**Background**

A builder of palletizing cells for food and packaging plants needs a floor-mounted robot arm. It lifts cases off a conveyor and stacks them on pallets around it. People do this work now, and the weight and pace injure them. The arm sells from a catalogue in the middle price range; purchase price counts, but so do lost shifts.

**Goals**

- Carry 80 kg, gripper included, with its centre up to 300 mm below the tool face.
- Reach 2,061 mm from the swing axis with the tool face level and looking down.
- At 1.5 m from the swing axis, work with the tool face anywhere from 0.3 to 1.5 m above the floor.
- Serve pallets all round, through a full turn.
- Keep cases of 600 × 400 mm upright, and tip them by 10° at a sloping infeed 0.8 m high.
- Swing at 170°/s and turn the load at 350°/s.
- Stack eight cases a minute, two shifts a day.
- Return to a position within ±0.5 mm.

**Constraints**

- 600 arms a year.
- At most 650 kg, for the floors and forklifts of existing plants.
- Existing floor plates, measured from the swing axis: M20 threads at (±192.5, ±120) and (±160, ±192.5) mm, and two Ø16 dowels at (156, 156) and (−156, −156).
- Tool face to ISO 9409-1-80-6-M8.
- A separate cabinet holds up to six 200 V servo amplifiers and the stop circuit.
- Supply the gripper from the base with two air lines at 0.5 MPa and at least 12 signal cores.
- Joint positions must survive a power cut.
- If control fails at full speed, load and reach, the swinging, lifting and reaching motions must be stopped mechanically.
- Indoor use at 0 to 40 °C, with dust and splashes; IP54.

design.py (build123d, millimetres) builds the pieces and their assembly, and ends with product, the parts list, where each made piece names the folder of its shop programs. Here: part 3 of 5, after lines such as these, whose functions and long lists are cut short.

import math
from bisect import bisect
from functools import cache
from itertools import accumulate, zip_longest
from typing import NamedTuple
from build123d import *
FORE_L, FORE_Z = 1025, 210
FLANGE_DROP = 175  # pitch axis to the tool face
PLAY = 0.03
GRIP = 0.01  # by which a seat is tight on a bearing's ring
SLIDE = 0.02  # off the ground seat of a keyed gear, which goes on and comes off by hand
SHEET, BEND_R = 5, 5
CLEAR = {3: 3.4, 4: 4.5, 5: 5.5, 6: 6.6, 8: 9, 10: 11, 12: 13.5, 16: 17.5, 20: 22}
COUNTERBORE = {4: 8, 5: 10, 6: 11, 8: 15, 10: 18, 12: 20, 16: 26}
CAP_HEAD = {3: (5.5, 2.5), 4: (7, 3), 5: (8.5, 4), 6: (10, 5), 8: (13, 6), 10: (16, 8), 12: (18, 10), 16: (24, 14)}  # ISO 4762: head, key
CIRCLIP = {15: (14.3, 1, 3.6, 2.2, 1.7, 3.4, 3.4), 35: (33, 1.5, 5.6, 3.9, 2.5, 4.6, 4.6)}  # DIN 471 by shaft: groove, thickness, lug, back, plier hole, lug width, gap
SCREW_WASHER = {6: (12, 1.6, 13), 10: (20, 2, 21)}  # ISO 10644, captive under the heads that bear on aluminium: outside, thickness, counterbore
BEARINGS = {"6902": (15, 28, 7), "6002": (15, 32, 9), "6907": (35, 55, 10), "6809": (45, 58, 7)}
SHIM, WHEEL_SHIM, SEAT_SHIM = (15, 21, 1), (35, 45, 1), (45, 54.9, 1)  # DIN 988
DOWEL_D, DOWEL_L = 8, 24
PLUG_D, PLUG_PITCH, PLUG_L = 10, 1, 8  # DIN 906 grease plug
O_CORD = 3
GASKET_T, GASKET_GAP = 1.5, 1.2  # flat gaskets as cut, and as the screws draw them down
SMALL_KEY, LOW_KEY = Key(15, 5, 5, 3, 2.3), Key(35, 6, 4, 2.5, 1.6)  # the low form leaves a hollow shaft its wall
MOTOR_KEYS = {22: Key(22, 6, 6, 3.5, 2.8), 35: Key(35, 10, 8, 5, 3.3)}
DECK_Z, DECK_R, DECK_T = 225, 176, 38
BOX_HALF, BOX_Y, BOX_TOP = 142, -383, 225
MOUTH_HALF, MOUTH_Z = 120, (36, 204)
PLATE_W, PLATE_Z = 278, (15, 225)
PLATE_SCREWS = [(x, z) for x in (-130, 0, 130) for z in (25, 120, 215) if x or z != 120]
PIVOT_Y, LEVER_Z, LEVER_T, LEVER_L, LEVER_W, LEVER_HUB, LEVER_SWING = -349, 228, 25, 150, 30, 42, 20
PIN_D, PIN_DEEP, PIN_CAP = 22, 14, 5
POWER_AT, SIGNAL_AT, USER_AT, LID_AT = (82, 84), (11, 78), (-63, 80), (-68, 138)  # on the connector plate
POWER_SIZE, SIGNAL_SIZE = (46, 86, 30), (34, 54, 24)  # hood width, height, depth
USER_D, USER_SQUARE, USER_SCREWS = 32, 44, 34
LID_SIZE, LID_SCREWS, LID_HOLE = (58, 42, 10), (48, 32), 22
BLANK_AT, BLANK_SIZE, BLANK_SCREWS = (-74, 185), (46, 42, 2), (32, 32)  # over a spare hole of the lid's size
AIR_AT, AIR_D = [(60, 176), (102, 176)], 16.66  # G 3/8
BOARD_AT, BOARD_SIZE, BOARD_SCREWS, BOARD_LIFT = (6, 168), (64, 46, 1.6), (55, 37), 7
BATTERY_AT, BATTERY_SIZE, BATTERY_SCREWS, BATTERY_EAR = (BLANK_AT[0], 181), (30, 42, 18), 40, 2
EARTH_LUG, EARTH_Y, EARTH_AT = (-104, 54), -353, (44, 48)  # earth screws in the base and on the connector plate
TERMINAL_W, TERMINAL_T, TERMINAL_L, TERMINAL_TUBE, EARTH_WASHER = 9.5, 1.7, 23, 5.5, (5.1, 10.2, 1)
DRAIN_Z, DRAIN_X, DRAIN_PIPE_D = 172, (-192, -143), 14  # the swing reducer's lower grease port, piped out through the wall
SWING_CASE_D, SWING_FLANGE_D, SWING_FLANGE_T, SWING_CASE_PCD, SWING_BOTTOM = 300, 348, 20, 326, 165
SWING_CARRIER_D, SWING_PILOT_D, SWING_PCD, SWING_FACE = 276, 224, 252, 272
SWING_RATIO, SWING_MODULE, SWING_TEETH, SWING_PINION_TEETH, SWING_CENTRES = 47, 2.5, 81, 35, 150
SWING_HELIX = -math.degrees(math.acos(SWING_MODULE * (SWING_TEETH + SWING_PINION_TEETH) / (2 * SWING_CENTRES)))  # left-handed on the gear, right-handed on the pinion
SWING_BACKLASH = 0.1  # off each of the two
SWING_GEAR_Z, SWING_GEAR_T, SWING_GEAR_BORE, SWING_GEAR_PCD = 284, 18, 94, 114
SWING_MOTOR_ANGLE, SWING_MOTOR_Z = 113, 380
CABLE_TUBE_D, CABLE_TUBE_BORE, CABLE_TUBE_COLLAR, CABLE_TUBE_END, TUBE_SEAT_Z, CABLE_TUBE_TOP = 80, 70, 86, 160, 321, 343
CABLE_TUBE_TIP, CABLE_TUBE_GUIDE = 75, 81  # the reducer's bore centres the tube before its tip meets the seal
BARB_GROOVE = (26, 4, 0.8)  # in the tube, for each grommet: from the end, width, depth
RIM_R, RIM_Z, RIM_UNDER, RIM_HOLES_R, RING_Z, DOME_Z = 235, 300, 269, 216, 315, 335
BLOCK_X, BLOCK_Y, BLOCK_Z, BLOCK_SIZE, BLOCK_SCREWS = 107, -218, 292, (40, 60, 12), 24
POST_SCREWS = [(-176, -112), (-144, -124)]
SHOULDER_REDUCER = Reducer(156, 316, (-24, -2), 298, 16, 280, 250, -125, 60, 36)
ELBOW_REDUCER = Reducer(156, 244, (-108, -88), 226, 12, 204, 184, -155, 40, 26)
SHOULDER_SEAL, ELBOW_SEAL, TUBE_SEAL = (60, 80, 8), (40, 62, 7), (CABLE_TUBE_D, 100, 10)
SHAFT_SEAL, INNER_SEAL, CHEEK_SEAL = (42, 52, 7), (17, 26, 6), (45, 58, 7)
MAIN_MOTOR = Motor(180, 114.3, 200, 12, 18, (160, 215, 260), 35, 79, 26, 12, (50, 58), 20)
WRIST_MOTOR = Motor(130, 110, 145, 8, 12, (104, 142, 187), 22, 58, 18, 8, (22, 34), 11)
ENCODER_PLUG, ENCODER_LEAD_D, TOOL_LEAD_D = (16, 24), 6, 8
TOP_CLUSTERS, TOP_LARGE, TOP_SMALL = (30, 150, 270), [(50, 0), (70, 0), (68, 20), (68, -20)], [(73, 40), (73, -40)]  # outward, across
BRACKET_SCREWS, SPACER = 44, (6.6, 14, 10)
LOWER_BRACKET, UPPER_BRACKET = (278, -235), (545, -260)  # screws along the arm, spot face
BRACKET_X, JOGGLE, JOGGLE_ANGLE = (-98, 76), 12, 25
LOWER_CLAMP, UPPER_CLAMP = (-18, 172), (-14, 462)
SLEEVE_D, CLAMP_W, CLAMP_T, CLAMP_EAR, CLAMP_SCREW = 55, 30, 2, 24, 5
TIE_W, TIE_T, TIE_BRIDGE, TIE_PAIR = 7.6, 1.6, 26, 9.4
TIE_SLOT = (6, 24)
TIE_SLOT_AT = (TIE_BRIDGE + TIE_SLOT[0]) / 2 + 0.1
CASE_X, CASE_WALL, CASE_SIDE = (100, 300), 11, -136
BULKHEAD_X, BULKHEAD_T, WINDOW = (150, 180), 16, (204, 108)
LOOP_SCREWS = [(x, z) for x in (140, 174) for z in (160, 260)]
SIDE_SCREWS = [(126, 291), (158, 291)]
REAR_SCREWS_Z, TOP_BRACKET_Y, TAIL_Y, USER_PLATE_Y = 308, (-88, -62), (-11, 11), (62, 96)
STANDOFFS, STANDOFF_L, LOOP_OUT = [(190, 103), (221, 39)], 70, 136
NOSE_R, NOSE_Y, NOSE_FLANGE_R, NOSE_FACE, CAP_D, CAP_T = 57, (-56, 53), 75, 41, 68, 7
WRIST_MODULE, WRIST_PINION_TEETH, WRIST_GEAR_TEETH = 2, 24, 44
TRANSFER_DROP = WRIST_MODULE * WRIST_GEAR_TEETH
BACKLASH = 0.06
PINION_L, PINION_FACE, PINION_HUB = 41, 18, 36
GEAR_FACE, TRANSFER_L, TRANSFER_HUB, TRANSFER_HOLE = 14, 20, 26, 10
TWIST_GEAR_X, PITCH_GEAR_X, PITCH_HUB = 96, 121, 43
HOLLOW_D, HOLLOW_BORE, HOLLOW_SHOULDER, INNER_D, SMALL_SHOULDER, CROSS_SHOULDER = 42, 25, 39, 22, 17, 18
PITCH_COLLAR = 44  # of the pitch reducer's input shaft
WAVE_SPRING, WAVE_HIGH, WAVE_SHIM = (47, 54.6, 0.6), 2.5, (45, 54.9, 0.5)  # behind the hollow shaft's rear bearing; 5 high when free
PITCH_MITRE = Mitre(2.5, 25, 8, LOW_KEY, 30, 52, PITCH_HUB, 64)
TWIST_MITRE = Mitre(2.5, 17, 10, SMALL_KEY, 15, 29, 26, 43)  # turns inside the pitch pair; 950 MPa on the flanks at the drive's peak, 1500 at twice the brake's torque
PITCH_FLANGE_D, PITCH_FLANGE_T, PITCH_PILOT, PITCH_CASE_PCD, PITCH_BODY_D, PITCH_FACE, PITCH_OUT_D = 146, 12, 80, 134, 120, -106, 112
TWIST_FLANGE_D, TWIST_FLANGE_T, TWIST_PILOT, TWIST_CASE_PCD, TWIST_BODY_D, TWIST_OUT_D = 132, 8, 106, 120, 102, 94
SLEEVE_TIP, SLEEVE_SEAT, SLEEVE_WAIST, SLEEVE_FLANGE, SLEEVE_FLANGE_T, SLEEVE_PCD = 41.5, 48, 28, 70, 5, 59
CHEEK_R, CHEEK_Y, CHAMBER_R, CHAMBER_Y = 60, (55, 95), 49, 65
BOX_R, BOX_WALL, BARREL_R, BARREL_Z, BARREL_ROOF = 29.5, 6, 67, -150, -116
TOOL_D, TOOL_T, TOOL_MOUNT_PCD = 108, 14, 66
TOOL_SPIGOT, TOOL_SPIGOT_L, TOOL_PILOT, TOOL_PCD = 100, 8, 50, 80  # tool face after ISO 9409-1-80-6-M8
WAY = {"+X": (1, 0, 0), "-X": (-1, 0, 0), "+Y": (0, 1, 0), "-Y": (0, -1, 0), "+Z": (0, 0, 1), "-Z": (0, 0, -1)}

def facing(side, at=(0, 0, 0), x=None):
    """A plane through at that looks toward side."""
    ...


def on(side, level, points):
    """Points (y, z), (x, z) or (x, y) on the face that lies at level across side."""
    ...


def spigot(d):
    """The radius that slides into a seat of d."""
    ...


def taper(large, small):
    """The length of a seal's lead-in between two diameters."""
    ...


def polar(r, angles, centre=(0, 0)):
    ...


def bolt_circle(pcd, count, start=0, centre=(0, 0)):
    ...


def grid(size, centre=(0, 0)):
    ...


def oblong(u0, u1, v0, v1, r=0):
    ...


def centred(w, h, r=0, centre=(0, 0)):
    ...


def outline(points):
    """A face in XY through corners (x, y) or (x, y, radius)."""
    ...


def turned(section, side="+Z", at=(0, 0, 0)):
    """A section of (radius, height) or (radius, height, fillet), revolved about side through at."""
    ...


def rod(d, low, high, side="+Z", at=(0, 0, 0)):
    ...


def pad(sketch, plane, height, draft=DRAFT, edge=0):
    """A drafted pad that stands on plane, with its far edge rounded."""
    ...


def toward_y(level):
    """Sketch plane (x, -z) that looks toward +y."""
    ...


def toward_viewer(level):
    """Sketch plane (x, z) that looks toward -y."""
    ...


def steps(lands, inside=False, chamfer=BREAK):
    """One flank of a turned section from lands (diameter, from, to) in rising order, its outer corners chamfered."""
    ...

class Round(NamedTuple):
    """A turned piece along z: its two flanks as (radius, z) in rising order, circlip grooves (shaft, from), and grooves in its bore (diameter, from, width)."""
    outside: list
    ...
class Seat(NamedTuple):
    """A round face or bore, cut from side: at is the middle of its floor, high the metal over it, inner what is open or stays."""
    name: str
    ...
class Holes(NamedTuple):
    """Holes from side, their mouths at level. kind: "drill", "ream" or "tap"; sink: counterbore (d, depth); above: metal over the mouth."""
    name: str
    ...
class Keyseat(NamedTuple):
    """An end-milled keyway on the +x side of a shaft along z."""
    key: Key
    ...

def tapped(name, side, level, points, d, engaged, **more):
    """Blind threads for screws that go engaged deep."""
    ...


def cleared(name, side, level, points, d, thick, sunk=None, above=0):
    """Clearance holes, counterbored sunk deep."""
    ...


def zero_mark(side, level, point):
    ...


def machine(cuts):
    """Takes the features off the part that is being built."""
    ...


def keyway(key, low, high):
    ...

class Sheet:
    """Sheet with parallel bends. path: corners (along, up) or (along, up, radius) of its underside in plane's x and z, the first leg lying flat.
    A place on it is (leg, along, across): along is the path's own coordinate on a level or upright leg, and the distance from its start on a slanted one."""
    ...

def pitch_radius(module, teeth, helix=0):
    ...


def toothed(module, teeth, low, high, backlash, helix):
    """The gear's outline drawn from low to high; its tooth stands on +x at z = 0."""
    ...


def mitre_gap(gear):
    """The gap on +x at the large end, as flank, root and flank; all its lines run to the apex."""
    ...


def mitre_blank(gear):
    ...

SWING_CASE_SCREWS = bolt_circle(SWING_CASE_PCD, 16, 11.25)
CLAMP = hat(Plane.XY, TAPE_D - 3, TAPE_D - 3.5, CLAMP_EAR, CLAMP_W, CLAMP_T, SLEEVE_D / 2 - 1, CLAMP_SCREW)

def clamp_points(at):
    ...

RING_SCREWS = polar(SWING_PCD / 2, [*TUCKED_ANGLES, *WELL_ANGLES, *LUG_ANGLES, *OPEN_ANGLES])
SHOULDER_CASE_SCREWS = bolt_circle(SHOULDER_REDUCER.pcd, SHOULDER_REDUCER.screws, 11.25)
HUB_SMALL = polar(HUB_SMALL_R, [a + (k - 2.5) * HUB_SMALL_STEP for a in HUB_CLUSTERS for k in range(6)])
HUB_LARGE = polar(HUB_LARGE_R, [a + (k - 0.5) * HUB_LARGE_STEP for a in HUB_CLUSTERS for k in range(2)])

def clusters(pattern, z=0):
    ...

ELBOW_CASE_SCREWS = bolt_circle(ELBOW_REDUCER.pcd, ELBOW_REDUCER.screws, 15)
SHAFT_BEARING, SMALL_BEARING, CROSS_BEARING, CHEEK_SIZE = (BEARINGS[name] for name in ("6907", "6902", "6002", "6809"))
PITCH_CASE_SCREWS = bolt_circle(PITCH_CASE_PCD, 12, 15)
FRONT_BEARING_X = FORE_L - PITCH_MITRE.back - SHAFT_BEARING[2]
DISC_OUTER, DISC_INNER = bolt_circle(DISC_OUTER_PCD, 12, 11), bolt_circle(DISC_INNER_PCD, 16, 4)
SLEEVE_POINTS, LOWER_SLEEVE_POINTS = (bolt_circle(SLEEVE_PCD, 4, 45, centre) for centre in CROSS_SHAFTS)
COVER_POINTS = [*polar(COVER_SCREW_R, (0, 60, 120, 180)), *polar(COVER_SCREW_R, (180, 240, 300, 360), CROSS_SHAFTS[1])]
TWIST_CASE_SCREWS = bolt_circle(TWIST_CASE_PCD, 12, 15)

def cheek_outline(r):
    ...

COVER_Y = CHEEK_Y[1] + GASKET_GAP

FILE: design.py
# ================================================================ gears, shafts and other turned pieces
SWING_GEAR_R = pitch_radius(SWING_MODULE, SWING_TEETH, SWING_HELIX)
SWING_GEAR = Round(steps([(2 * (SWING_GEAR_R + SWING_MODULE), 0, SWING_GEAR_T)]), steps([(SWING_GEAR_BORE, 0, SWING_GEAR_T)], True))
SWING_GEAR_POINTS = bolt_circle(SWING_GEAR_PCD, 6)
SWING_GEAR_CUTS = [cleared("fixing holes", "+Z", SWING_GEAR_T, SWING_GEAR_POINTS, 6, SWING_GEAR_T, 7)]
SWING_PINION_L = SWING_MOTOR_Z - MAIN_MOTOR.collar_l - SWING_GEAR_Z
SWING_PINION_FACE, SWING_WASHER_Z = SWING_GEAR_T + 2, SWING_MOTOR_Z - MAIN_MOTOR.shaft_l - SWING_GEAR_Z - 1
SWING_PINION = Round(steps([(2 * (SWING_CENTRES - SWING_GEAR_R + SWING_MODULE), 0, SWING_PINION_FACE), (58, SWING_PINION_FACE, SWING_PINION_L)]),
                     steps([(48, 0, SWING_WASHER_Z), (MAIN_MOTOR.shaft_d, SWING_WASHER_Z, SWING_PINION_L)], True))
WRIST_TIP = WRIST_MODULE * (WRIST_GEAR_TEETH + 2)
WRIST_PINION = Round(steps([(WRIST_MODULE * (WRIST_PINION_TEETH + 2), 0, PINION_FACE), (PINION_HUB, PINION_FACE, PINION_L)]), steps([(WRIST_MOTOR.shaft_d, 0, PINION_L)], True))
PITCH_GEAR_L = BULKHEAD_X[0] - PITCH_GEAR_X
PITCH_GEAR = Round(steps([(WRIST_TIP, 0, GEAR_FACE), (PITCH_HUB, GEAR_FACE, PITCH_GEAR_L)]), steps([(LOW_KEY.shaft, 0, PITCH_GEAR_L)], True, 0.3))
TRANSFER_GEAR = Round(steps([(WRIST_TIP, 0, GEAR_FACE), (TRANSFER_HUB, GEAR_FACE, TRANSFER_L)]), steps([(SMALL_KEY.shaft, 0, TRANSFER_L)], True, 0.3))
TRANSFER_CUTS = [Holes("hand holes", "-Z", 0, SLEEVE_POINTS, TRANSFER_HOLE, GEAR_FACE, through=True)]  # to draw the gear out of its chamber by, and to reach the sleeve screws under it


def spur_gear(blank, module, teeth, face, key=None, cuts=(), backlash=BACKLASH, helix=0):
    with BuildPart() as gear:
        revolve(blank.sketch(), Axis.Z)
        add(rod(2 * pitch_radius(module, teeth, helix) + 4 * module, -1, face + 1) - toothed(module, teeth, -2, face + 2, backlash, helix), mode=Mode.SUBTRACT)
        if key:
            add(keyway(key, 0, blank.outside[-1][1]), mode=Mode.SUBTRACT)
        machine(cuts)
    return gear.part


def make_swing_gear():
    return spur_gear(SWING_GEAR, SWING_MODULE, SWING_TEETH, SWING_GEAR_T, None, SWING_GEAR_CUTS, SWING_BACKLASH, SWING_HELIX)


def make_swing_pinion():
    return spur_gear(SWING_PINION, SWING_MODULE, SWING_PINION_TEETH, SWING_PINION_FACE, MOTOR_KEYS[MAIN_MOTOR.shaft_d], (), SWING_BACKLASH, -SWING_HELIX)


def make_wrist_pinion():
    return spur_gear(WRIST_PINION, WRIST_MODULE, WRIST_PINION_TEETH, PINION_FACE, MOTOR_KEYS[WRIST_MOTOR.shaft_d])


def make_pitch_gear():
    return spur_gear(PITCH_GEAR, WRIST_MODULE, WRIST_GEAR_TEETH, GEAR_FACE, LOW_KEY)


def make_transfer_gear():
    return spur_gear(TRANSFER_GEAR, WRIST_MODULE, WRIST_GEAR_TEETH, GEAR_FACE, SMALL_KEY, TRANSFER_CUTS)


def mitre_gear(size):
    edges = mitre_gap(size)
    gap = Wire([*edges, Edge.make_line(edges[-1] @ 1, edges[0] @ 0)])
    small = 1 - (size.face + 1.5) * math.sqrt(2) / (size.module * size.teeth)
    cutter = Solid.make_loft([gap.scale(k, about=(0, 0, 0)) for k in (small, 1.03)], ruled=True)
    with BuildPart() as gear:
        revolve(mitre_blank(size).sketch(), Axis.Z)
        with PolarLocations(0, size.teeth, 180 / size.teeth):
            add(cutter, mode=Mode.SUBTRACT)
        add(keyway(size.key, -size.back, -size.front), mode=Mode.SUBTRACT)
    return gear.part


def make_pitch_mitre():
    return mitre_gear(PITCH_MITRE)


def make_twist_mitre():
    return mitre_gear(TWIST_MITRE)


def clip_groove(shaft, face, way):
    """The groove of a circlip that lies against face, on its side way."""
    return (shaft, face if way > 0 else face - CIRCLIP[shaft][1] - 0.1)


# The long shafts' z is the forearm's x.
INNER_FACES = (TWIST_GEAR_X + TRANSFER_L + SHIM[2], FORE_L - TWIST_MITRE.back - SHIM[2])  # outer faces of the inner shaft's bearings
INNER_SHOULDERS = (INNER_FACES[0] + SMALL_BEARING[2], INNER_FACES[1] - SMALL_BEARING[2])
INNER_SEALS = (INNER_SHOULDERS[0] + INNER_SEAL[2] + 2, INNER_SHOULDERS[1] - INNER_SEAL[2] - 2)  # their backs
PITCH_STUB = 4  # of shaft beyond a pitch gear
HOLLOW_ENDS = (PITCH_GEAR_X - PITCH_STUB, FORE_L - PITCH_MITRE.front + PITCH_STUB)
HOLLOW_SHOULDERS, HOLLOW_TAPER = (BULKHEAD_X[0] + SHAFT_BEARING[2], FRONT_BEARING_X), taper(HOLLOW_D, HOLLOW_SHOULDER)
HOLLOW_SHAFT = Round([*steps([(SHAFT_BEARING[0], HOLLOW_ENDS[0], HOLLOW_SHOULDERS[0]), (HOLLOW_SHOULDER, *HOLLOW_SHOULDERS)], chamfer=0.3)[:3],
                      (HOLLOW_SHOULDER / 2, HOLLOW_SHOULDERS[0]), (HOLLOW_D / 2, HOLLOW_SHOULDERS[0] + HOLLOW_TAPER), (HOLLOW_D / 2, HOLLOW_SHOULDERS[1] - HOLLOW_TAPER), (HOLLOW_SHOULDER / 2, HOLLOW_SHOULDERS[1]),
                      *steps([(HOLLOW_SHOULDER, *HOLLOW_SHOULDERS), (SHAFT_BEARING[0], HOLLOW_SHOULDERS[1], HOLLOW_ENDS[1])], chamfer=0.3)[-3:]],
                     steps([(SMALL_BEARING[1] - GRIP, HOLLOW_ENDS[0], INNER_SHOULDERS[0]), (INNER_SEAL[1], INNER_SHOULDERS[0], INNER_SEALS[0]), (HOLLOW_BORE, *INNER_SEALS),
                            (INNER_SEAL[1], INNER_SEALS[1], INNER_SHOULDERS[1]), (SMALL_BEARING[1] - GRIP, INNER_SHOULDERS[1], HOLLOW_ENDS[1])], True),
                     [clip_groove(LOW_KEY.shaft, PITCH_GEAR_X, -1), clip_groove(LOW_KEY.shaft, FORE_L - PITCH_MITRE.front, 1)])
PITCH_KEY_L, TRANSFER_KEY_L = 14, 18
MITRE_KEY_L, MITRE_SEAT_L = TWIST_MITRE.back - TWIST_MITRE.front, 22  # a square-ended key fills the hub; its seat runs out at the shaft's end
PITCH_KEY_AT, MITRE_KEY_AT = PITCH_MITRE.back - 1 - PITCH_KEY_L / 2, (TWIST_MITRE.front + TWIST_MITRE.back) / 2
HOLLOW_KEYS = [Keyseat(LOW_KEY, BULKHEAD_X[0] - 3 - PITCH_KEY_L / 2, PITCH_KEY_L), Keyseat(LOW_KEY, FORE_L - PITCH_KEY_AT, PITCH_KEY_L)]
MITRE_SEAT_AT = TWIST_MITRE.back + SMALL_KEY.w / 2 - MITRE_SEAT_L / 2
STUB = 2.5  # of shaft beyond a small gear
SMALL_D, GEAR_SEAT = SMALL_KEY.shaft, SMALL_KEY.shaft - SLIDE  # under a bearing, and under a gear and its shim
INNER_BODY = (INNER_SEALS[0] + 2, INNER_SEALS[1] - 2)  # thick enough to whirl only at 3400 rpm; it runs at 2100
INNER_SHAFT = Round(steps([(GEAR_SEAT, TWIST_GEAR_X - STUB, INNER_FACES[0]), (SMALL_D, INNER_FACES[0], INNER_SHOULDERS[0]), (SMALL_SHOULDER, INNER_SHOULDERS[0], INNER_BODY[0]), (INNER_D, *INNER_BODY),
                           (SMALL_SHOULDER, INNER_BODY[1], INNER_SHOULDERS[1]), (SMALL_D, INNER_SHOULDERS[1], INNER_FACES[1]), (GEAR_SEAT, INNER_FACES[1], FORE_L - TWIST_MITRE.front + STUB)], chamfer=0.3),
                    grooves=[clip_groove(SMALL_D, TWIST_GEAR_X, -1), clip_groove(SMALL_D, FORE_L - TWIST_MITRE.front, 1)])
INNER_KEYS = [Keyseat(SMALL_KEY, TWIST_GEAR_X + TRANSFER_L / 2, TRANSFER_KEY_L), Keyseat(SMALL_KEY, FORE_L - MITRE_SEAT_AT, MITRE_SEAT_L)]

# The cross shafts' and sleeves' z is the wrist's y.
SLEEVE_ENDS = (TWIST_MITRE.back + SHIM[2], CHAMBER_Y + SLEEVE_FLANGE_T)
CROSS_SHOULDERS = (SLEEVE_ENDS[0] + CROSS_BEARING[2], SLEEVE_ENDS[1] - CROSS_BEARING[2])
CROSS_GEAR_END = SLEEVE_ENDS[1] + SHIM[2] + TRANSFER_L
CROSS_SHAFT = Round(steps([(GEAR_SEAT, TWIST_MITRE.front - STUB, SLEEVE_ENDS[0]), (SMALL_D, SLEEVE_ENDS[0], CROSS_SHOULDERS[0]), (CROSS_SHOULDER, *CROSS_SHOULDERS),
                           (SMALL_D, CROSS_SHOULDERS[1], SLEEVE_ENDS[1]), (GEAR_SEAT, SLEEVE_ENDS[1], CROSS_GEAR_END + STUB)], chamfer=0.3),
                    grooves=[clip_groove(SMALL_D, TWIST_MITRE.front, -1), clip_groove(SMALL_D, CROSS_GEAR_END, 1)])
CROSS_KEYS = [Keyseat(SMALL_KEY, MITRE_SEAT_AT, MITRE_SEAT_L), Keyseat(SMALL_KEY, CROSS_GEAR_END - TRANSFER_L / 2, TRANSFER_KEY_L)]
SLEEVE_JOURNAL = CHEEK_SIZE[0] - GRIP  # it slides in the cheek bearing, so that the pitch reducer alone locates the wrist along its axis
BEARING_SLEEVE = Round([(SLEEVE_TIP / 2, SLEEVE_ENDS[0]), (SLEEVE_JOURNAL / 2, SLEEVE_ENDS[0] + taper(SLEEVE_JOURNAL, SLEEVE_TIP)),
                        *steps([(SLEEVE_JOURNAL, SLEEVE_ENDS[0], CHEEK_Y[0]), (SLEEVE_SEAT - PLAY, CHEEK_Y[0], CHAMBER_Y), (SLEEVE_FLANGE, CHAMBER_Y, SLEEVE_ENDS[1])])[2:]],
                       steps([(CROSS_BEARING[1] - GRIP, SLEEVE_ENDS[0], CROSS_SHOULDERS[0]), (SLEEVE_WAIST, *CROSS_SHOULDERS), (CROSS_BEARING[1] - GRIP, CROSS_SHOULDERS[1], SLEEVE_ENDS[1])], True))
SLEEVE_CUTS = [cleared("fixing holes", "+Z", SLEEVE_ENDS[1], SLEEVE_POINTS, 5, SLEEVE_FLANGE_T)]
CABLE_TUBE = Round([(CABLE_TUBE_TIP / 2, CABLE_TUBE_END), (spigot(CABLE_TUBE_D), CABLE_TUBE_END + taper(CABLE_TUBE_D, CABLE_TUBE_TIP)),
                    *steps([(CABLE_TUBE_D - PLAY, CABLE_TUBE_END, TUBE_SEAT_Z - 6), (CABLE_TUBE_COLLAR, TUBE_SEAT_Z - 6, TUBE_SEAT_Z), (CABLE_TUBE_D + 0.06, TUBE_SEAT_Z, CABLE_TUBE_TOP)])[2:]],
                   steps([(CABLE_TUBE_BORE, CABLE_TUBE_END, CABLE_TUBE_TOP)], True, 1),
                   recesses=[(CABLE_TUBE_BORE + 2 * BARB_GROOVE[2], z, BARB_GROOVE[1]) for z in (CABLE_TUBE_END + BARB_GROOVE[0], CABLE_TUBE_TOP - sum(BARB_GROOVE[:2]))])
PIN_TOP = LEVER_T + 0.2
STOP_PIN = Round(steps([(PIN_D - 2 * PLAY, -PIN_DEEP, PIN_TOP), (LEVER_HUB, PIN_TOP, PIN_TOP + PIN_CAP)]), steps([(CLEAR[10], -PIN_DEEP, PIN_TOP - 6), (17, PIN_TOP - 6, PIN_TOP + PIN_CAP)], True, 0))
TOOL_FLANGE = Round(steps([(TOOL_SPIGOT - PLAY, 0, TOOL_SPIGOT_L), (TOOL_D, TOOL_SPIGOT_L, TOOL_T)], chamfer=1), steps([(TOOL_PILOT, 0, TOOL_T)], True, 1))  # the tool face is at z = 0
TOOL_MOUNT = bolt_circle(TOOL_MOUNT_PCD, 12, 15)
TOOL_CUTS = [cleared("fixing holes", "-Z", 0, TOOL_MOUNT, 6, TOOL_T, 7), Holes("tool threads", "-Z", 0, bolt_circle(TOOL_PCD, 6, 30), 8, TOOL_T, "tap", True),
             Holes("tool dowel", "-Z", 0, [(TOOL_PCD / 2, 0)], DOWEL_D, TOOL_T, "ream", True), zero_mark("+X", TOOL_D / 2, (0, (TOOL_SPIGOT_L + TOOL_T) / 2))]


def turned_piece(blank, cuts=()):
    with BuildPart() as piece:
        revolve(blank.sketch(), Axis.Z)
        machine(cuts)
    return piece.part


def make_hollow_shaft():
    return turned_piece(HOLLOW_SHAFT, HOLLOW_KEYS)


def make_inner_shaft():
    return turned_piece(INNER_SHAFT, INNER_KEYS)


def make_cross_shaft():
    return turned_piece(CROSS_SHAFT, CROSS_KEYS)


def make_bearing_sleeve():
    return turned_piece(BEARING_SLEEVE, SLEEVE_CUTS)


def make_cable_tube():
    return turned_piece(CABLE_TUBE)


def make_stop_pin():
    return turned_piece(STOP_PIN)


def make_tool_flange():
    return turned_piece(TOOL_FLANGE, TOOL_CUTS)


# ================================================================ plates and brackets
LEVER_CUTS = [Holes("pivot bore", "+Z", LEVER_T, [(0, 0)], PIN_D, LEVER_T, "ream", True)]
BLOCK_CUTS = [cleared("fixing holes", "+Z", BLOCK_SIZE[2], [(0, -BLOCK_SCREWS / 2), (0, BLOCK_SCREWS / 2)], 8, BLOCK_SIZE[2], 5)]
LID_CUTS = [Seat("pocket", "-Z", (0, 0, LID_SIZE[2] - 3), LID_HOLE + 8, LID_SIZE[2] - 3), cleared("fixing holes", "-Z", 0, grid(LID_SCREWS), 4, LID_SIZE[2])]


def lever_blank():
    with BuildSketch() as lever:
        Circle(LEVER_HUB / 2)
        with Locations((0, LEVER_L / 2)):
            RectangleRounded(LEVER_W, LEVER_L, 4)
        fillet([v for v in lever.vertices() if 5 < v.Y < 25], 15)
    return lever.face()


def make_stop_lever():
    with BuildPart() as lever:
        extrude(lever_blank(), LEVER_T)
        machine(LEVER_CUTS)
    return lever.part


def block_blank():
    return outline(centred(*BLOCK_SIZE[:2], 6))


def make_rim_block():
    with BuildPart() as block:
        extrude(block_blank(), BLOCK_SIZE[2])
        machine(BLOCK_CUTS)
    return block.part


def lid_blank():
    return outline(centred(*LID_SIZE[:2], 3))


def make_fieldbus_lid():
    with BuildPart() as lid:
        extrude(lid_blank(), LID_SIZE[2])
        machine(LID_CUTS)
    return lid.part


def flat_plate(plane, edge, holes=(), windows=(), taps=(), t=SHEET):
    lay = lambda places: [(0, *p) for p in places]
    return Sheet(plane, [(0, 0), (1, 0)], t=t).cut(lay(edge), lay(holes), [lay(w) for w in windows], lay(taps))


def sized(points, d):
    return [(*p, d) for p in points]


def hood_screws(size, centre=(0, 0)):
    return grid((size[0] - 14, size[1] + 14), centre)


PLATE_Y = BOX_Y - GASKET_GAP
OUTSIDE_Y = PLATE_Y - SHEET
PLATE_EDGE = oblong(-PLATE_W / 2, PLATE_W / 2, *PLATE_Z, 4)
POWER_POINTS, SIGNAL_POINTS, USER_POINTS = hood_screws(POWER_SIZE, POWER_AT), hood_screws(SIGNAL_SIZE, SIGNAL_AT), grid((USER_SCREWS,) * 2, USER_AT)
BATTERY_POINTS = [(BATTERY_AT[0] + way * BATTERY_SCREWS / 2, BATTERY_AT[1]) for way in (-1, 1)]
BOARD_POINTS, BLANK_POINTS = grid(BOARD_SCREWS, BOARD_AT), grid(BLANK_SCREWS, BLANK_AT)
BLANKING_COVER = flat_plate(toward_viewer(OUTSIDE_Y), centred(*BLANK_SIZE[:2], 3, BLANK_AT), sized(BLANK_POINTS, CLEAR[3]), t=BLANK_SIZE[2])
CONNECTOR_PLATE = flat_plate(toward_viewer(PLATE_Y), PLATE_EDGE, sized(PLATE_SCREWS, CLEAR[6]) + sized([USER_AT], USER_D - 3) + sized([LID_AT, BLANK_AT], LID_HOLE) + sized(AIR_AT, 17),
                             [centred(size[0] - 10, size[1] - 6, 2, at) for size, at in ((POWER_SIZE, POWER_AT), (SIGNAL_SIZE, SIGNAL_AT))],
                             sized(POWER_POINTS + SIGNAL_POINTS + USER_POINTS + grid(LID_SCREWS, LID_AT) + BATTERY_POINTS, 4) + sized(BOARD_POINTS + BLANK_POINTS, 3) + sized([EARTH_AT], 5))
SQUEEZE = (GASKET_T - GASKET_GAP) / 2  # on each face
PLATE_GASKET = flat_plate(toward_viewer(BOX_Y + SQUEEZE), PLATE_EDGE, sized(PLATE_SCREWS, CLEAR[6]), [oblong(-MOUTH_HALF, MOUTH_HALF, *MOUTH_Z, 10)], t=GASKET_T)
LID_GASKET = flat_plate(toward_viewer(OUTSIDE_Y + SQUEEZE), centred(*LID_SIZE[:2], 3, LID_AT), sized(grid(LID_SCREWS, LID_AT), CLEAR[4]) + sized([LID_AT], LID_HOLE + 8), t=GASKET_T)
COVER_GASKET = flat_plate(toward_viewer(COVER_Y + SQUEEZE), cheek_outline(CHEEK_R), sized(COVER_POINTS, 5.2), [cheek_outline(CHAMBER_R)], t=GASKET_T)

# The post's and the guard's paths run along y and -y from the swing axis; across is -x and x.
POST_X, POST_Y, POST_SHELF, POST_BACK, POST_TOP, POST_TIE = (149, 222), -77, 448, 6, 512, (-182, -39)
HARNESS_POST = Sheet(facing("+Z", (0, 0, RIM_Z), "+Y"), [(-142, 0), (POST_Y, 0), (POST_Y, POST_SHELF - RIM_Z), (POST_BACK, POST_SHELF - RIM_Z), (POST_BACK, POST_TOP - RIM_Z)], POST_X).cut(
    [(0, -142, 104, 12), (0, -112, 104, 8), (0, -92, POST_X[0]), (3, POST_TOP - RIM_Z, POST_X[0], 5), (3, POST_TOP - RIM_Z, POST_X[1], 5), (0, -92, POST_X[1]), (0, -92, 243, 4), (0, -142, 243, 4)],
    [(0, y, -x, CLEAR[8]) for x, y in POST_SCREWS], [[(2, y, x) for y, x, _ in centred(*TIE_SLOT, 0, (POST_TIE[1] + way * TIE_SLOT_AT, -POST_TIE[0]))] for way in (-1, 1)])
GUARD_X, GUARD_SHELF, GUARD_Y, GUARD_TIE = (-188, -120), 58, 328, (-199, -296)
GUARD_EAR = [-GUARD_TIE[1] + way * (TIE_BRIDGE / 2 - 0.1) for way in (-1, 1)]
HARNESS_GUARD = Sheet(facing("+Z", (0, 0, RIM_Z + SHEET), "-Y"), [(98, 0), (150, 0), (240, GUARD_SHELF), (GUARD_Y, GUARD_SHELF), (GUARD_Y, 158)], GUARD_X).cut(
    [(0, 98, GUARD_X[0], 4), (2, GUARD_EAR[0], GUARD_X[0]), (2, GUARD_EAR[0], -212, 3), (2, GUARD_EAR[1], -212, 3), (2, GUARD_EAR[1], GUARD_X[0]), (3, 80, GUARD_X[0], 4), (3, 92, -160), (3, 124, -160, 14), (3, 158, -118, 8),
     (3, 104, -78, 6), (3, 82, -78, 4), (3, 74, GUARD_X[1]), (0, 98, GUARD_X[1], 4)], [(0, -y, x, CLEAR[8]) for x, y in POST_SCREWS])

BRACKET_JOG = round(JOGGLE / math.tan(math.radians(JOGGLE_ANGLE)))
LOWER_Y, UPPER_Y = LOWER_BRACKET[1] - SPACER[2], UPPER_BRACKET[1] - SPACER[2]
LOWER_CLAMP_Y, UPPER_CLAMP_Y = LOWER_Y - JOGGLE - SHEET, UPPER_Y - SHEET
LOWER_ARM_BRACKET = Sheet(facing("-Y", (0, LOWER_Y, 0), "-Z"), [(-296, 0), (-258, 0), (BRACKET_JOG - 258, JOGGLE), (-93, JOGGLE)], BRACKET_X).cut(
    [(0, -296, BRACKET_X[0], 8), (2, -93, BRACKET_X[0], 4), (2, -93, BRACKET_X[1], 4), (0, -296, BRACKET_X[1], 8)],
    [(0, -LOWER_BRACKET[0], way * BRACKET_SCREWS, CLEAR[6]) for way in (-1, 1)], taps=[(2, -z, x, CLAMP_SCREW) for x, z in clamp_points(LOWER_CLAMP)])
UPPER_ARM_BRACKET = Sheet(facing("-Y", (0, UPPER_Y, 0), "+Z"), [(434, 0), (572, 0), (572 + BRACKET_JOG, JOGGLE), (630, JOGGLE)], (-BRACKET_X[1], -BRACKET_X[0])).cut(
    [(0, 434, -BRACKET_X[1], 6), (2, 618, -BRACKET_X[1]), (2, 630, -24), (2, 630, -BRACKET_X[0], 4), (0, 434, -BRACKET_X[0], 6)],
    [(0, UPPER_BRACKET[0], way * BRACKET_SCREWS, CLEAR[6]) for way in (-1, 1)], taps=[(0, z, -x, CLAMP_SCREW) for x, z in clamp_points(UPPER_CLAMP)])

LOOP_SPAN, GUARD_BACK = (148, 212), CASE_SIDE - LOOP_OUT - STANDOFF_L
LOOP_RUN = ((200, 66), 38)  # where the harness enters the guard, and its heading
LOOP_TIE = polar(29, [LOOP_RUN[1]], LOOP_RUN[0])[0]


def along_loop(corners, centre):
    """Corners (ahead, aside) about centre, laid along the harness."""
    return [polar(math.hypot(u, v), [LOOP_RUN[1] + math.degrees(math.atan2(v, u))], centre)[0] for u, v in corners]


LOOP_BRACKET = Sheet(toward_viewer(CASE_SIDE), [(128, 0), (196, 0), (268, LOOP_OUT), (170, LOOP_OUT)], LOOP_SPAN).cut(
    [(0, 128, LOOP_SPAN[0], 4), (2, 246, LOOP_SPAN[0]), (2, 251, 60, 10), (2, 230, 24, 6), (2, 206, 28, 6), (2, 174, 108, 8), (2, 232, 170, 12), (2, 236, LOOP_SPAN[1], 4),
     (0, 186, LOOP_SPAN[1]), (0, 186, 272, 4), (0, 128, 272, 4)], [(0, x, z, CLEAR[8]) for x, z in LOOP_SCREWS] + [(2, x, z, CLEAR[6]) for x, z in STANDOFFS],
    [[(2, *p) for p in along_loop(grid(TIE_SLOT[::-1], (0, way * TIE_SLOT_AT)), LOOP_TIE)] for way in (-1, 1)])


def guard_slot(k):
    centre, length = polar(k * 12.5, [LOOP_RUN[1]], LOOP_RUN[0])[0], 21 - 2.8 * abs(k - 4.5)
    return [(*p, 2.4) for p in along_loop(grid((5, length)), centre)]


LOOP_GUARD = flat_plate(toward_viewer(GUARD_BACK), [(170, 104, 5), (197, 30, 6), (231, 15, 6), (256, 56), (333, 198, 3), (323, 208, 3), (293, 168), (260, 171, 10), (231, 124, 10), (190, 120, 6)],
                        sized(STANDOFFS, CLEAR[6]), [guard_slot(k) for k in range(10)])
SIDE_SPAN, SIDE_KNEE, SIDE_OUT = (-170, -114), 328, 62
SIDE_BRACKET = Sheet(facing("-Y", (0, CASE_SIDE, 0), "+Z"), [(279, 0), (SIDE_KNEE, 0), (SIDE_KNEE, SIDE_OUT), (385, SIDE_OUT)], SIDE_SPAN).cut(
    [(0, 279, SIDE_SPAN[0], 4), (2, 338, SIDE_SPAN[0]), (2, 338, -222, 8), (2, 304, -260, 8), (2, 328, -284, 8), (2, 372, -230, 20), (2, 384, SIDE_SPAN[1], 5), (0, 279, SIDE_SPAN[1], 4)],
    [(0, z, -x, CLEAR[8]) for x, z in SIDE_SCREWS])
REAR_FACE, TOP_SPAN, TAIL_SPAN = facing("-X", (CASE_X[0], 0, 0), "+Z"), (-102, -48), (-22, 22)
TOP_Z, TOP_SCREWS = 400, [(116, -90), (198, -90)]  # the screws wait for a user's cable clamps
TOP_HOLES = Holes("threads", "+Z", TOP_Z + SHEET, TOP_SCREWS, 6, SHEET, "tap", True)
TOP_BRACKET = Sheet(REAR_FACE, [(297, 0), (TOP_Z, 0), (TOP_Z, -110)], TOP_SPAN).cut(
    [(0, 297, TOP_SPAN[0], 4), (1, -110, TOP_SPAN[0], 8), (1, -110, 30, 8), (1, -14, 30, 8), (1, -14, TOP_SPAN[1]), (0, 297, TOP_SPAN[1], 4)], [(0, REAR_SCREWS_Z, y, CLEAR[6]) for y in TOP_BRACKET_Y])
TAIL_Z, TAIL_L, TAIL_TIE, TAIL_HALF = 335, 90, 36, TIE_BRIDGE / 2 - 0.1
TAIL_STRIP = Sheet(REAR_FACE, [(297, 0), (TAIL_Z, 0), (TAIL_Z, TAIL_L)], TAIL_SPAN).cut(
    [(0, 297, TAIL_SPAN[0], 4), (1, 24, TAIL_SPAN[0], 6), (1, 40, -TAIL_HALF), (1, TAIL_L, -TAIL_HALF, 6), (1, TAIL_L, TAIL_HALF, 6), (1, 40, TAIL_HALF), (1, 24, TAIL_SPAN[1], 6), (0, 297, TAIL_SPAN[1], 4)],
    [(0, REAR_SCREWS_Z, y, CLEAR[6]) for y in TAIL_Y])
OUTLET_AT, OUTLET_AIR = (68, 366), [(108, 352), (108, 380)]  # (y, z) of the tool's socket and air outlets
OUTLET_POINTS = grid((USER_SCREWS,) * 2, OUTLET_AT)
OUTLET_PLATE = flat_plate(REAR_FACE, oblong(297, 396, 42, 124, 6), [(REAR_SCREWS_Z, y, CLEAR[6]) for y in USER_PLATE_Y] + [(*OUTLET_AT[::-1], USER_D - 3)] + [(z, y, 17) for y, z in OUTLET_AIR],
                          taps=[(z, y, 4) for y, z in OUTLET_POINTS])


def sheet_piece(sheet, cuts=()):
    with BuildPart() as piece:
        add(sheet.solids())
        machine(cuts)
    return piece.part


def make_connector_plate():
    return sheet_piece(CONNECTOR_PLATE)


def make_blanking_cover():
    return sheet_piece(BLANKING_COVER)


def make_plate_gasket():
    return sheet_piece(PLATE_GASKET)


def make_lid_gasket():
    return sheet_piece(LID_GASKET)


def make_cover_gasket():
    return sheet_piece(COVER_GASKET)


def make_harness_post():
    return sheet_piece(HARNESS_POST)


def make_harness_guard():
    return sheet_piece(HARNESS_GUARD)


def make_harness_clamp():
    return sheet_piece(CLAMP)


def make_lower_bracket():
    return sheet_piece(LOWER_ARM_BRACKET)


def make_upper_bracket():
    return sheet_piece(UPPER_ARM_BRACKET)


def make_loop_bracket():
    return sheet_piece(LOOP_BRACKET)


def make_loop_guard():
    return sheet_piece(LOOP_GUARD)


def make_side_bracket():
    return sheet_piece(SIDE_BRACKET)


def make_top_bracket():
    return sheet_piece(TOP_BRACKET, [TOP_HOLES])


def make_tail_strip():
    return sheet_piece(TAIL_STRIP)


def make_outlet_plate():
    return sheet_piece(OUTLET_PLATE)


def make_battery_board():
    with BuildPart() as board:
        with BuildSketch():
            Rectangle(*BOARD_SIZE[:2])
            with Locations(*grid(BOARD_SCREWS)):
                Circle(1.6, mode=Mode.SUBTRACT)
        extrude(amount=BOARD_SIZE[2])
    return board.part


# ================================================================ bought: reducers
SWING_CASE_HOLES = cleared("", "+Z", DECK_Z + SWING_FLANGE_T, SWING_CASE_SCREWS, 12, SWING_FLANGE_T)
SWING_DRAIN = Holes("", "-X", DRAIN_X[1], [(0, DRAIN_Z)], PLUG_D, 11, "tap", sink=(DRAIN_PIPE_D + 1, 0), above=3, pitch=PLUG_PITCH)
SWING_CARRIER_HOLES = tapped("", "+Z", SWING_FACE, RING_SCREWS, 10, 18)

SWING_INPUT_HOLES = tapped("", "+Z", SWING_GEAR_Z, SWING_GEAR_POINTS, 6, 9)
SWING_O_RING, SHOULDER_O_RING, ELBOW_O_RING, SHOULDER_CASE_RING, ELBOW_CASE_RING, PORT_RING = 228, 138, 78, 266, 198, 12  # bores


def o_ring_groove(bore, side, level, centre=(0, 0)):
    return Seat("", side, on(side, level - WAY[side]["XYZ".index(side[1])] * 0.8 * O_CORD, [centre])[0], bore + 2.7 * O_CORD, O_CORD, bore)


def make_swing_reducer_case():
    r, inner, floor, guide = spigot(SWING_CASE_D), SWING_CARRIER_D / 2 + 0.05, SWING_BOTTOM + 14, CABLE_TUBE_GUIDE / 2
    with BuildPart() as case:
        add(turned([(TUBE_SEAL[1] / 2, SWING_BOTTOM), (r - 6, SWING_BOTTOM), (r - 4, DECK_Z - 13), (r, DECK_Z - 11), (r, DECK_Z), (SWING_FLANGE_D / 2, DECK_Z), (SWING_FLANGE_D / 2, DECK_Z + SWING_FLANGE_T),
                    (r - 2, DECK_Z + SWING_FLANGE_T), (r - 2, SWING_FACE - 10), (inner, SWING_FACE - 10), (inner, floor), (guide, floor), (guide, SWING_BOTTOM + TUBE_SEAL[2]), (TUBE_SEAL[1] / 2, SWING_BOTTOM + TUBE_SEAL[2])]))
        machine([SWING_CASE_HOLES, SWING_DRAIN, Holes("", "+Z", floor, [(DRAIN_X[1] + 12, 0)], 6, floor - DRAIN_Z + 3)])
    return case.part


def make_swing_reducer_carrier():
    floor = SWING_BOTTOM + 14.1
    with BuildPart() as carrier:
        add(turned([(55.05, floor), (SWING_CARRIER_D / 2, floor), (SWING_CARRIER_D / 2, SWING_FACE), (spigot(SWING_PILOT_D), SWING_FACE), (spigot(SWING_PILOT_D), SWING_FACE + 4),
                    (67, SWING_FACE + 4), (67, SWING_FACE - 6), (55.05, SWING_FACE - 6)]))
        machine([SWING_CARRIER_HOLES, o_ring_groove(SWING_O_RING, "+Z", SWING_FACE)])
    return carrier.part


def make_swing_reducer_input():
    r, pilot = CABLE_TUBE_GUIDE / 2, spigot(SWING_GEAR_BORE)
    with BuildPart() as sleeve:
        add(turned([(r, SWING_BOTTOM + 14.2), (55, SWING_BOTTOM + 14.2), (55, SWING_FACE - 5.9), (65, SWING_FACE - 5.9), (65, SWING_GEAR_Z), (pilot, SWING_GEAR_Z), (pilot, SWING_GEAR_Z + 10), (r, SWING_GEAR_Z + 10)]))
        machine([SWING_INPUT_HOLES])
    return sleeve.part


def reducer_case_holes(size, points):
    return Holes("", "+Y", size.flange_y[1], points, 10, size.flange_y[1] - size.flange_y[0], "tap", True)


SHOULDER_CASE_HOLES, ELBOW_CASE_HOLES = reducer_case_holes(SHOULDER_REDUCER, SHOULDER_CASE_SCREWS), reducer_case_holes(ELBOW_REDUCER, ELBOW_CASE_SCREWS)
SHOULDER_CARRIER_HOLES = [tapped("", "-Y", SHOULDER_REDUCER.face_y, HUB_SMALL, 10, 19), tapped("", "-Y", SHOULDER_REDUCER.face_y, HUB_LARGE, 16, 25)]
ELBOW_CARRIER_HOLES = [tapped("", "-Y", ELBOW_REDUCER.face_y, clusters(TOP_LARGE), 10, 16), tapped("", "-Y", ELBOW_REDUCER.face_y, clusters(TOP_SMALL), 8, 14)]


def reducer_case(size, holes, o_ring):
    (near, far), inner, mouth = size.flange_y, size.carrier_d / 2 + 0.05, size.face_y + 10
    with BuildPart() as case:
        add(turned([(inner, mouth), (size.body_d / 2, mouth), (size.body_d / 2, near), (spigot(size.flange_d), near), (spigot(size.flange_d), far), (inner - 8, far), (inner - 8, far - 8), (inner, far - 8)], "+Y"))
        machine([holes, o_ring_groove(o_ring, "+Y", far)])
    return case.part


def reducer_carrier(size, holes, hub_end, o_ring, grease):
    r, back, bore = spigot(size.carrier_d), size.flange_y[1] - 8.1, size.stem_d / 2 + 0.5
    with BuildPart() as carrier:
        add(turned([(bore, size.face_y), (r, size.face_y), (r, back), (size.hub_d / 2 + 2, back), (size.hub_d / 2 + 2, min(hub_end - 2, back - 1)), (bore, min(hub_end - 2, back - 1))], "+Y"))
        machine([*holes, o_ring_groove(o_ring, "-Y", size.face_y), Holes("", "-Y", size.face_y, [grease], 8, back - size.face_y, through=True)])
        if math.hypot(*grease) > o_ring / 2:
            machine([o_ring_groove(PORT_RING, "-Y", size.face_y, grease)])
    return carrier.part


def input_web(motor, face_y):
    """Where the motor's shaft ends, and where the head of the screw in it bears."""
    return face_y - motor.shaft_l - 1, face_y - motor.shaft_l - 11


def reducer_input(size, motor, face_y):
    (floor, seat), top, end = input_web(motor, face_y), face_y - motor.collar_l, size.face_y + 6
    hole, sink = CLEAR[motor.tap] / 2, COUNTERBORE[motor.tap] / 2
    with BuildPart() as gear:  # the sun gear's teeth at the end of the stem are left off
        add(turned([(sink, end), (size.stem_d / 2, end), (size.stem_d / 2, seat - 2), (size.hub_d / 2 - 1, seat - 2), (size.hub_d / 2, seat), (size.hub_d / 2, top), (motor.shaft_d / 2, top),
                    (motor.shaft_d / 2, floor), (hole, floor), (hole, seat), (sink, seat)], "+Y"))
        add(toward_y(0).location * keyway(MOTOR_KEYS[motor.shaft_d], floor + 1, top), mode=Mode.SUBTRACT)
    return gear.part


PITCH_CASE_HOLES = cleared("", "-Y", NOSE_Y[0] - PITCH_FLANGE_T, PITCH_CASE_SCREWS, 6, PITCH_FLANGE_T)
PITCH_OUT_HOLES = tapped("", "-Y", PITCH_FACE, DISC_INNER, 6, 10)
TWIST_FACE, TWIST_TOP = TOOL_T - FLANGE_DROP, -TRANSFER_DROP - TWIST_MITRE.back - 1
TWIST_CASE_HOLES = cleared("", "-Z", BARREL_Z - TWIST_FLANGE_T, TWIST_CASE_SCREWS, 5, TWIST_FLANGE_T)
TWIST_OUT_HOLES = tapped("", "-Z", TWIST_FACE, TOOL_MOUNT, 6, 9)


def make_pitch_reducer_case():
    face, pilot, inner, bore, recess = NOSE_Y[0], spigot(PITCH_PILOT), PITCH_OUT_D / 2 + 0.05, PITCH_COLLAR / 2 + 0.05, WHEEL_SHIM[1] / 2 + 2
    with BuildPart() as case:
        add(turned([(bore, face + 2), (recess, face + 2), (recess, face + 5), (pilot, face + 5), (pilot, face), (PITCH_FLANGE_D / 2, face), (PITCH_FLANGE_D / 2, face - PITCH_FLANGE_T), (PITCH_BODY_D / 2, face - PITCH_FLANGE_T),
                    (PITCH_BODY_D / 2, PITCH_FACE + 7), (inner, PITCH_FACE + 7), (inner, face - 8), (bore, face - 8)], "+Y"))
        machine([PITCH_CASE_HOLES])
    return case.part


def make_pitch_reducer_output():
    r, back, bore = spigot(PITCH_OUT_D), NOSE_Y[0] - 8.1, PITCH_COLLAR / 2 + 0.05
    with BuildPart() as output:
        add(turned([(8, PITCH_FACE), (r, PITCH_FACE), (r, back), (bore, back), (bore, PITCH_FACE + 10), (8, PITCH_FACE + 10)], "+Y"))
        machine([PITCH_OUT_HOLES])
    return output.part


def input_stub(gear, collar_d, length, end, key_at, key_l, shim=0):
    """A wrist reducer's input shaft, in the frame of the mitre gear that it carries."""
    d, back, front = gear.key.shaft, -gear.back - shim, shim - gear.front
    return turned_piece(Round(steps([(collar_d, -length, back), (d - SLIDE, back, front + end)], chamfer=0.3), grooves=[clip_groove(d, front, 1)]), [Keyseat(gear.key, -key_at, key_l)])


def make_twist_reducer_case():
    face, pilot, inner = BARREL_Z, spigot(TWIST_PILOT), TWIST_OUT_D / 2 + 0.05
    with BuildPart() as case:
        add(turned([(10.05, TWIST_TOP), (TWIST_BODY_D / 2, TWIST_TOP), (TWIST_BODY_D / 2, face + 5), (pilot, face + 5), (pilot, face), (TWIST_FLANGE_D / 2, face), (TWIST_FLANGE_D / 2, face - TWIST_FLANGE_T),
                    (inner, face - TWIST_FLANGE_T), (inner, TWIST_TOP - 8), (10.05, TWIST_TOP - 8)]))
        machine([TWIST_CASE_HOLES])
    return case.part


def make_twist_reducer_output():
    r, pilot = TWIST_OUT_D / 2, spigot(TOOL_PILOT)
    with BuildPart() as output:
        add(turned([(0, TWIST_FACE - 4), (pilot, TWIST_FACE - 4), (pilot, TWIST_FACE), (r, TWIST_FACE), (r, TWIST_TOP - 8.1), (10.05, TWIST_TOP - 8.1), (10.05, TWIST_FACE + 8), (0, TWIST_FACE + 8)]))
        machine([TWIST_OUT_HOLES])
    return output.part


# ================================================================ bought: servo motors, each as stator, rotor, brake and encoder
def octagon(square, cut):
    near, far = square / 2 - cut, square / 2
    return [(x, y, 4) for x, y in ((far, -near), (far, near), (near, far), (-near, far), (-far, near), (-far, -near), (-near, -far), (near, -far))]


def motor_sockets(size):
    """Where the power and the encoder plug sit: (x, z) of each one's shoulder."""
    return (size.square / 2 + 6, size.plug[1] / 2 + 5 - size.ends[0]), (size.square * 0.36 + 8, 22 - size.ends[2])


def motor_stator(size):
    half, rotor, (socket_x, socket_z) = size.square / 2, size.square * 0.24, motor_sockets(size)[0]
    with BuildPart() as stator:
        with BuildSketch(Plane.XY.offset(-size.flange_t)):
            RectangleRounded(size.square, size.square, size.square * 0.08)
            with PolarLocations(size.pcd / 2, 4, 45):
                Circle(CLEAR[size.screw] / 2, mode=Mode.SUBTRACT)
        extrude(amount=size.flange_t)
        add(rod(2 * spigot(size.pilot), 0, 5))
        add(pad(octagon(size.square - 6, size.square * 0.27), Plane.XY.offset(-size.ends[0]), size.ends[0] - size.flange_t, 0))
        add(pad(octagon(size.square - 1, size.square * 0.29), Plane.XY.offset(-size.ends[0]), 12, 0))
        with BuildSketch(Plane.XY.offset(12 - size.ends[0])):  # cooling ribs
            with PolarLocations(half - 3, 4):
                with GridLocations(1, size.square * 0.18, 1, 3):
                    Rectangle(5, 4)
        extrude(amount=size.ends[0] - size.flange_t - 12)
        add(pad(centred(size.plug[1] + 6, size.plug[1] + 6, 5), facing("+X", (half - 6, 0, socket_z)), socket_x - half + 6, 0))
        add(rod(size.plug[0], 0, 12, "+X", (socket_x, 0, socket_z)))
        add([rod(2 * rotor + 1, 10 - size.ends[0], -size.flange_t - 6), rod(size.shaft_d + 10.1, -size.ends[0], 5)], mode=Mode.SUBTRACT)
    return stator.part


def rotor_thread(size):
    return tapped("", "+Z", size.shaft_l, [(0, 0)], size.tap, 20)


def motor_rotor(size):
    _, w, _, _, proud = MOTOR_KEYS[size.shaft_d]
    with BuildPart() as rotor:
        add([rod(size.shaft_d + 10, -size.ends[0] + 1, size.collar_l), rod(size.shaft_d, 0, size.shaft_l), rod(size.square * 0.48, 10.1 - size.ends[0], -size.flange_t - 6.1),
             rod(14, 12 - size.ends[2], 2 - size.ends[0])])
        add(pad(centred(w, size.shaft_l - size.collar_l - 8, w / 2), facing("+X", (size.shaft_d / 2 - 3, 0, (size.shaft_l + size.collar_l) / 2)), proud + 2.7, 0))  # its key
        machine([rotor_thread(size)])
    return rotor.part


def motor_brake(size):
    with BuildPart() as brake:
        add(pad(octagon(size.square - 5, size.square * 0.27), facing("-Z", (0, 0, -size.ends[0])), size.ends[1] - size.ends[0], 1, 3))
        with Locations((0, 0, -size.ends[1])), PolarLocations(0.43 * size.square, 4, 45):  # heads of the tie bolts
            Cylinder(0.028 * size.square, 10)
        add(rod(14.2, -size.ends[1], -size.ends[0]), mode=Mode.SUBTRACT)
    return brake.part


def motor_encoder(size):
    socket_x, socket_z = motor_sockets(size)[1]
    with BuildPart() as encoder:
        add(pad(octagon(size.square * 0.74, size.square * 0.18), facing("-Z", (0, 0, -size.ends[1])), size.ends[2] - size.ends[1], 2, 3))
        add(pad(centred(28, 28, 4), facing("+X", (socket_x - 14, 0, socket_z)), 14, 0))
        add(rod(ENCODER_PLUG[0], 0, 12, "+X", (socket_x, 0, socket_z)))
        add(rod(14.2, 11.5 - size.ends[2], -size.ends[1]), mode=Mode.SUBTRACT)
    return encoder.part


def plug_reach(size):
    """An angled plug's cable leaves it this high over the socket's shoulder, and this far to the side."""
    return 14 + size[1] * 0.4, size[1] * 0.9


def angled_plug(size):
    (thread, d), (high, out) = size, plug_reach(size)
    with BuildPart() as plug:
        add(turned([(0, 0), (d / 2 - 2, 0), (d / 2 - 2, 14), (d * 0.4, 14), (d * 0.4, high + d * 0.4, d * 0.3), (0, high + d * 0.4)]))
        add(turned([(0, 0), (d * 0.33, 0), (d * 0.33, out - 9), (d * 0.38, out - 9), (d * 0.38, out, 2), (0, out)], "+X", (0, 0, high)))
        add(rod(thread, 0, 12.5), mode=Mode.SUBTRACT)
    return plug.part


# ================================================================ bought: connectors and standard parts
def rectangular_connector(size):
    w, h, deep = size
    with BuildPart() as hood:
        with BuildSketch():
            RectangleRounded(w, h + 26, 7)
            with Locations(*hood_screws(size)):
                Circle(CLEAR[4] / 2, mode=Mode.SUBTRACT)
        extrude(amount=5)
        add(pad(centred(w - 2, h + 2, 6), Plane.XY, deep, 1))
        add(pad(centred(w - 11, h - 7, 3), Plane.XY.offset(-12), 12, 0))
        add(pad(centred(w - 10, h - 6, 3), Plane.XY.offset(deep - 12), 13, 0), mode=Mode.SUBTRACT)
        with Locations((0, 0, deep - 7)), GridLocations(1, 13, 1, round(h / 14.5)):  # contact modules
            Box(w - 16, 9.5, 10)
        add([rod(5, -w / 2 - 4, 1 - w / 2 + 2, "+X", (0, 0, deep - 9)), rod(5, w / 2 - 3, w / 2 + 4, "+X", (0, 0, deep - 9))])  # pins for the latch
    return hood.part


def make_user_connector():
    with BuildPart() as socket:
        with BuildSketch():
            RectangleRounded(USER_SQUARE, USER_SQUARE, 4)
            with Locations(*grid((USER_SCREWS,) * 2)):
                Circle(CLEAR[4] / 2, mode=Mode.SUBTRACT)
        extrude(amount=3)
        add(turned([(0, -14), (USER_D / 2 - 2, -14), (USER_D / 2 - 2, 1), (USER_D / 2, 1), (USER_D / 2, 10), (USER_D / 2 + 3, 10), (USER_D / 2 + 3, 28, 3), (4, 28), (4, 31), (0, 31)]))  # with its dust cap
    return socket.part


def hexagon(flats, low, high):
    return pad(polar(flats / math.sqrt(3), range(0, 360, 60)), Plane.XY.offset(low), high - low, 0)


def make_air_union():
    with BuildPart() as union:
        add([hexagon(22, 0, 9), rod(AIR_D, -20, 22)])
        add([rod(8, -20, 22), rod(13, 12, 22)], mode=Mode.SUBTRACT)
    return union.part


def nut(d, flats, low, high):
    with BuildPart() as hexagonal:
        add(hexagon(flats, low, high))
        add(rod(d, low, high), mode=Mode.SUBTRACT)
    return hexagonal.part


def make_battery():
    with BuildPart() as battery:
        with BuildSketch():
            SlotCenterToCenter(BATTERY_SCREWS, 12)
            with GridLocations(BATTERY_SCREWS, 1, 2, 1):
                Circle(CLEAR[4] / 2, mode=Mode.SUBTRACT)
        extrude(amount=BATTERY_EAR)
        add(pad(centred(*BATTERY_SIZE[:2], 4), Plane.XY, BATTERY_SIZE[2], 0, 3))
    return battery.part


@cache
def cap_screw(d, length):
    head, key = CAP_HEAD[d]
    with BuildPart() as screw:
        add(turned([(0, -length), (d / 2 - 0.5, -length), (d / 2, 0.5 - length), (d / 2, 0), (head / 2, 0), (head / 2, 0.9 * d), (head / 2 - 0.1 * d, d), (0, d)]))
        add(hexagon(key, 0.45 * d, d), mode=Mode.SUBTRACT)
    return screw.part


@cache
def washer_screw(d, length):
    """A cap screw with a captive washer, whose underside is at z = 0."""
    outside, thick, _ = SCREW_WASHER[d]
    with BuildPart() as screw:
        add([Pos(0, 0, thick) * cap_screw(d, length), rod(outside, 0, thick)])
    return screw.part


@cache
def washer(bore, outside, thick):
    with BuildPart() as ring:
        with BuildSketch():
            Circle(outside / 2)
            Circle(bore / 2, mode=Mode.SUBTRACT)
        extrude(amount=thick)
    return ring.part


def make_wave_spring():
    inner, outer, t = WAVE_SPRING
    wave, turns = (WAVE_HIGH - t) / 2, [math.radians(a) for a in range(0, 360, 10)]
    rims = [Edge.make_spline([(d / 2 * math.cos(a), d / 2 * math.sin(a), wave + wave * math.cos(3 * a)) for a in turns], periodic=True) for d in (inner, outer)]
    with BuildPart() as spring:
        extrude(Face.make_surface_from_curves(*rims), amount=t, dir=(0, 0, 1))
    return spring.part


def make_earth_terminal():
    end, tube = TERMINAL_L - TERMINAL_W / 2, (0, 0, TERMINAL_TUBE / 2)
    with BuildPart() as terminal:
        with BuildSketch():
            Circle(TERMINAL_W / 2)
            Rectangle(end - 7, TERMINAL_TUBE - 1, align=(Align.MIN, Align.CENTER))
            Circle(5.3 / 2, mode=Mode.SUBTRACT)
        extrude(amount=TERMINAL_T)
        add(rod(TERMINAL_TUBE, end - 8, end, "+X", tube))
        add(rod(3.8, end - 7, end, "+X", tube), mode=Mode.SUBTRACT)
    return terminal.part


@cache
def bearing_ring(name, outer):
    bore, outside, w = BEARINGS[name]
    split, lip = bore / 2 + 0.16 * (outside - bore), outside / 2 - 0.14 * (outside - bore)

    def race(r):
        """The balls' groove in the inner ring; balls and seals are drawn as part of the outer ring"""
        return [(r, 0.3 * w), (r - 0.06 * w, 0.4 * w), (r - 0.06 * w, 0.6 * w), (r, 0.7 * w)]
    sealed = [(split + 0.03, 0.3), (lip, 0.3), (lip, 0), (outside / 2, 0), (outside / 2, w), (lip, w), (lip, w - 0.3), (split + 0.03, w - 0.3), *race(split + 0.03)[::-1]]
    return turned(sealed if outer else [(bore / 2, 0), (split, 0), *race(split), (split, w), (bore / 2, w)])


def shaft_seal(size):
    r, outside, w = size[0] / 2, size[1] / 2, size[2]
    t = min(1.5, (outside - r) / 4)
    return turned([(r + t + 0.5, 0), (outside, 0), (outside, w), (outside - t, w), (outside - t, t), (r + 2 * t, t), (r + 2 * t - 0.5, w - 1), (r, w - 1), (r, w - 2.5)])


def o_ring(bore):
    return Solid.make_torus((bore + O_CORD) / 2, O_CORD / 2)
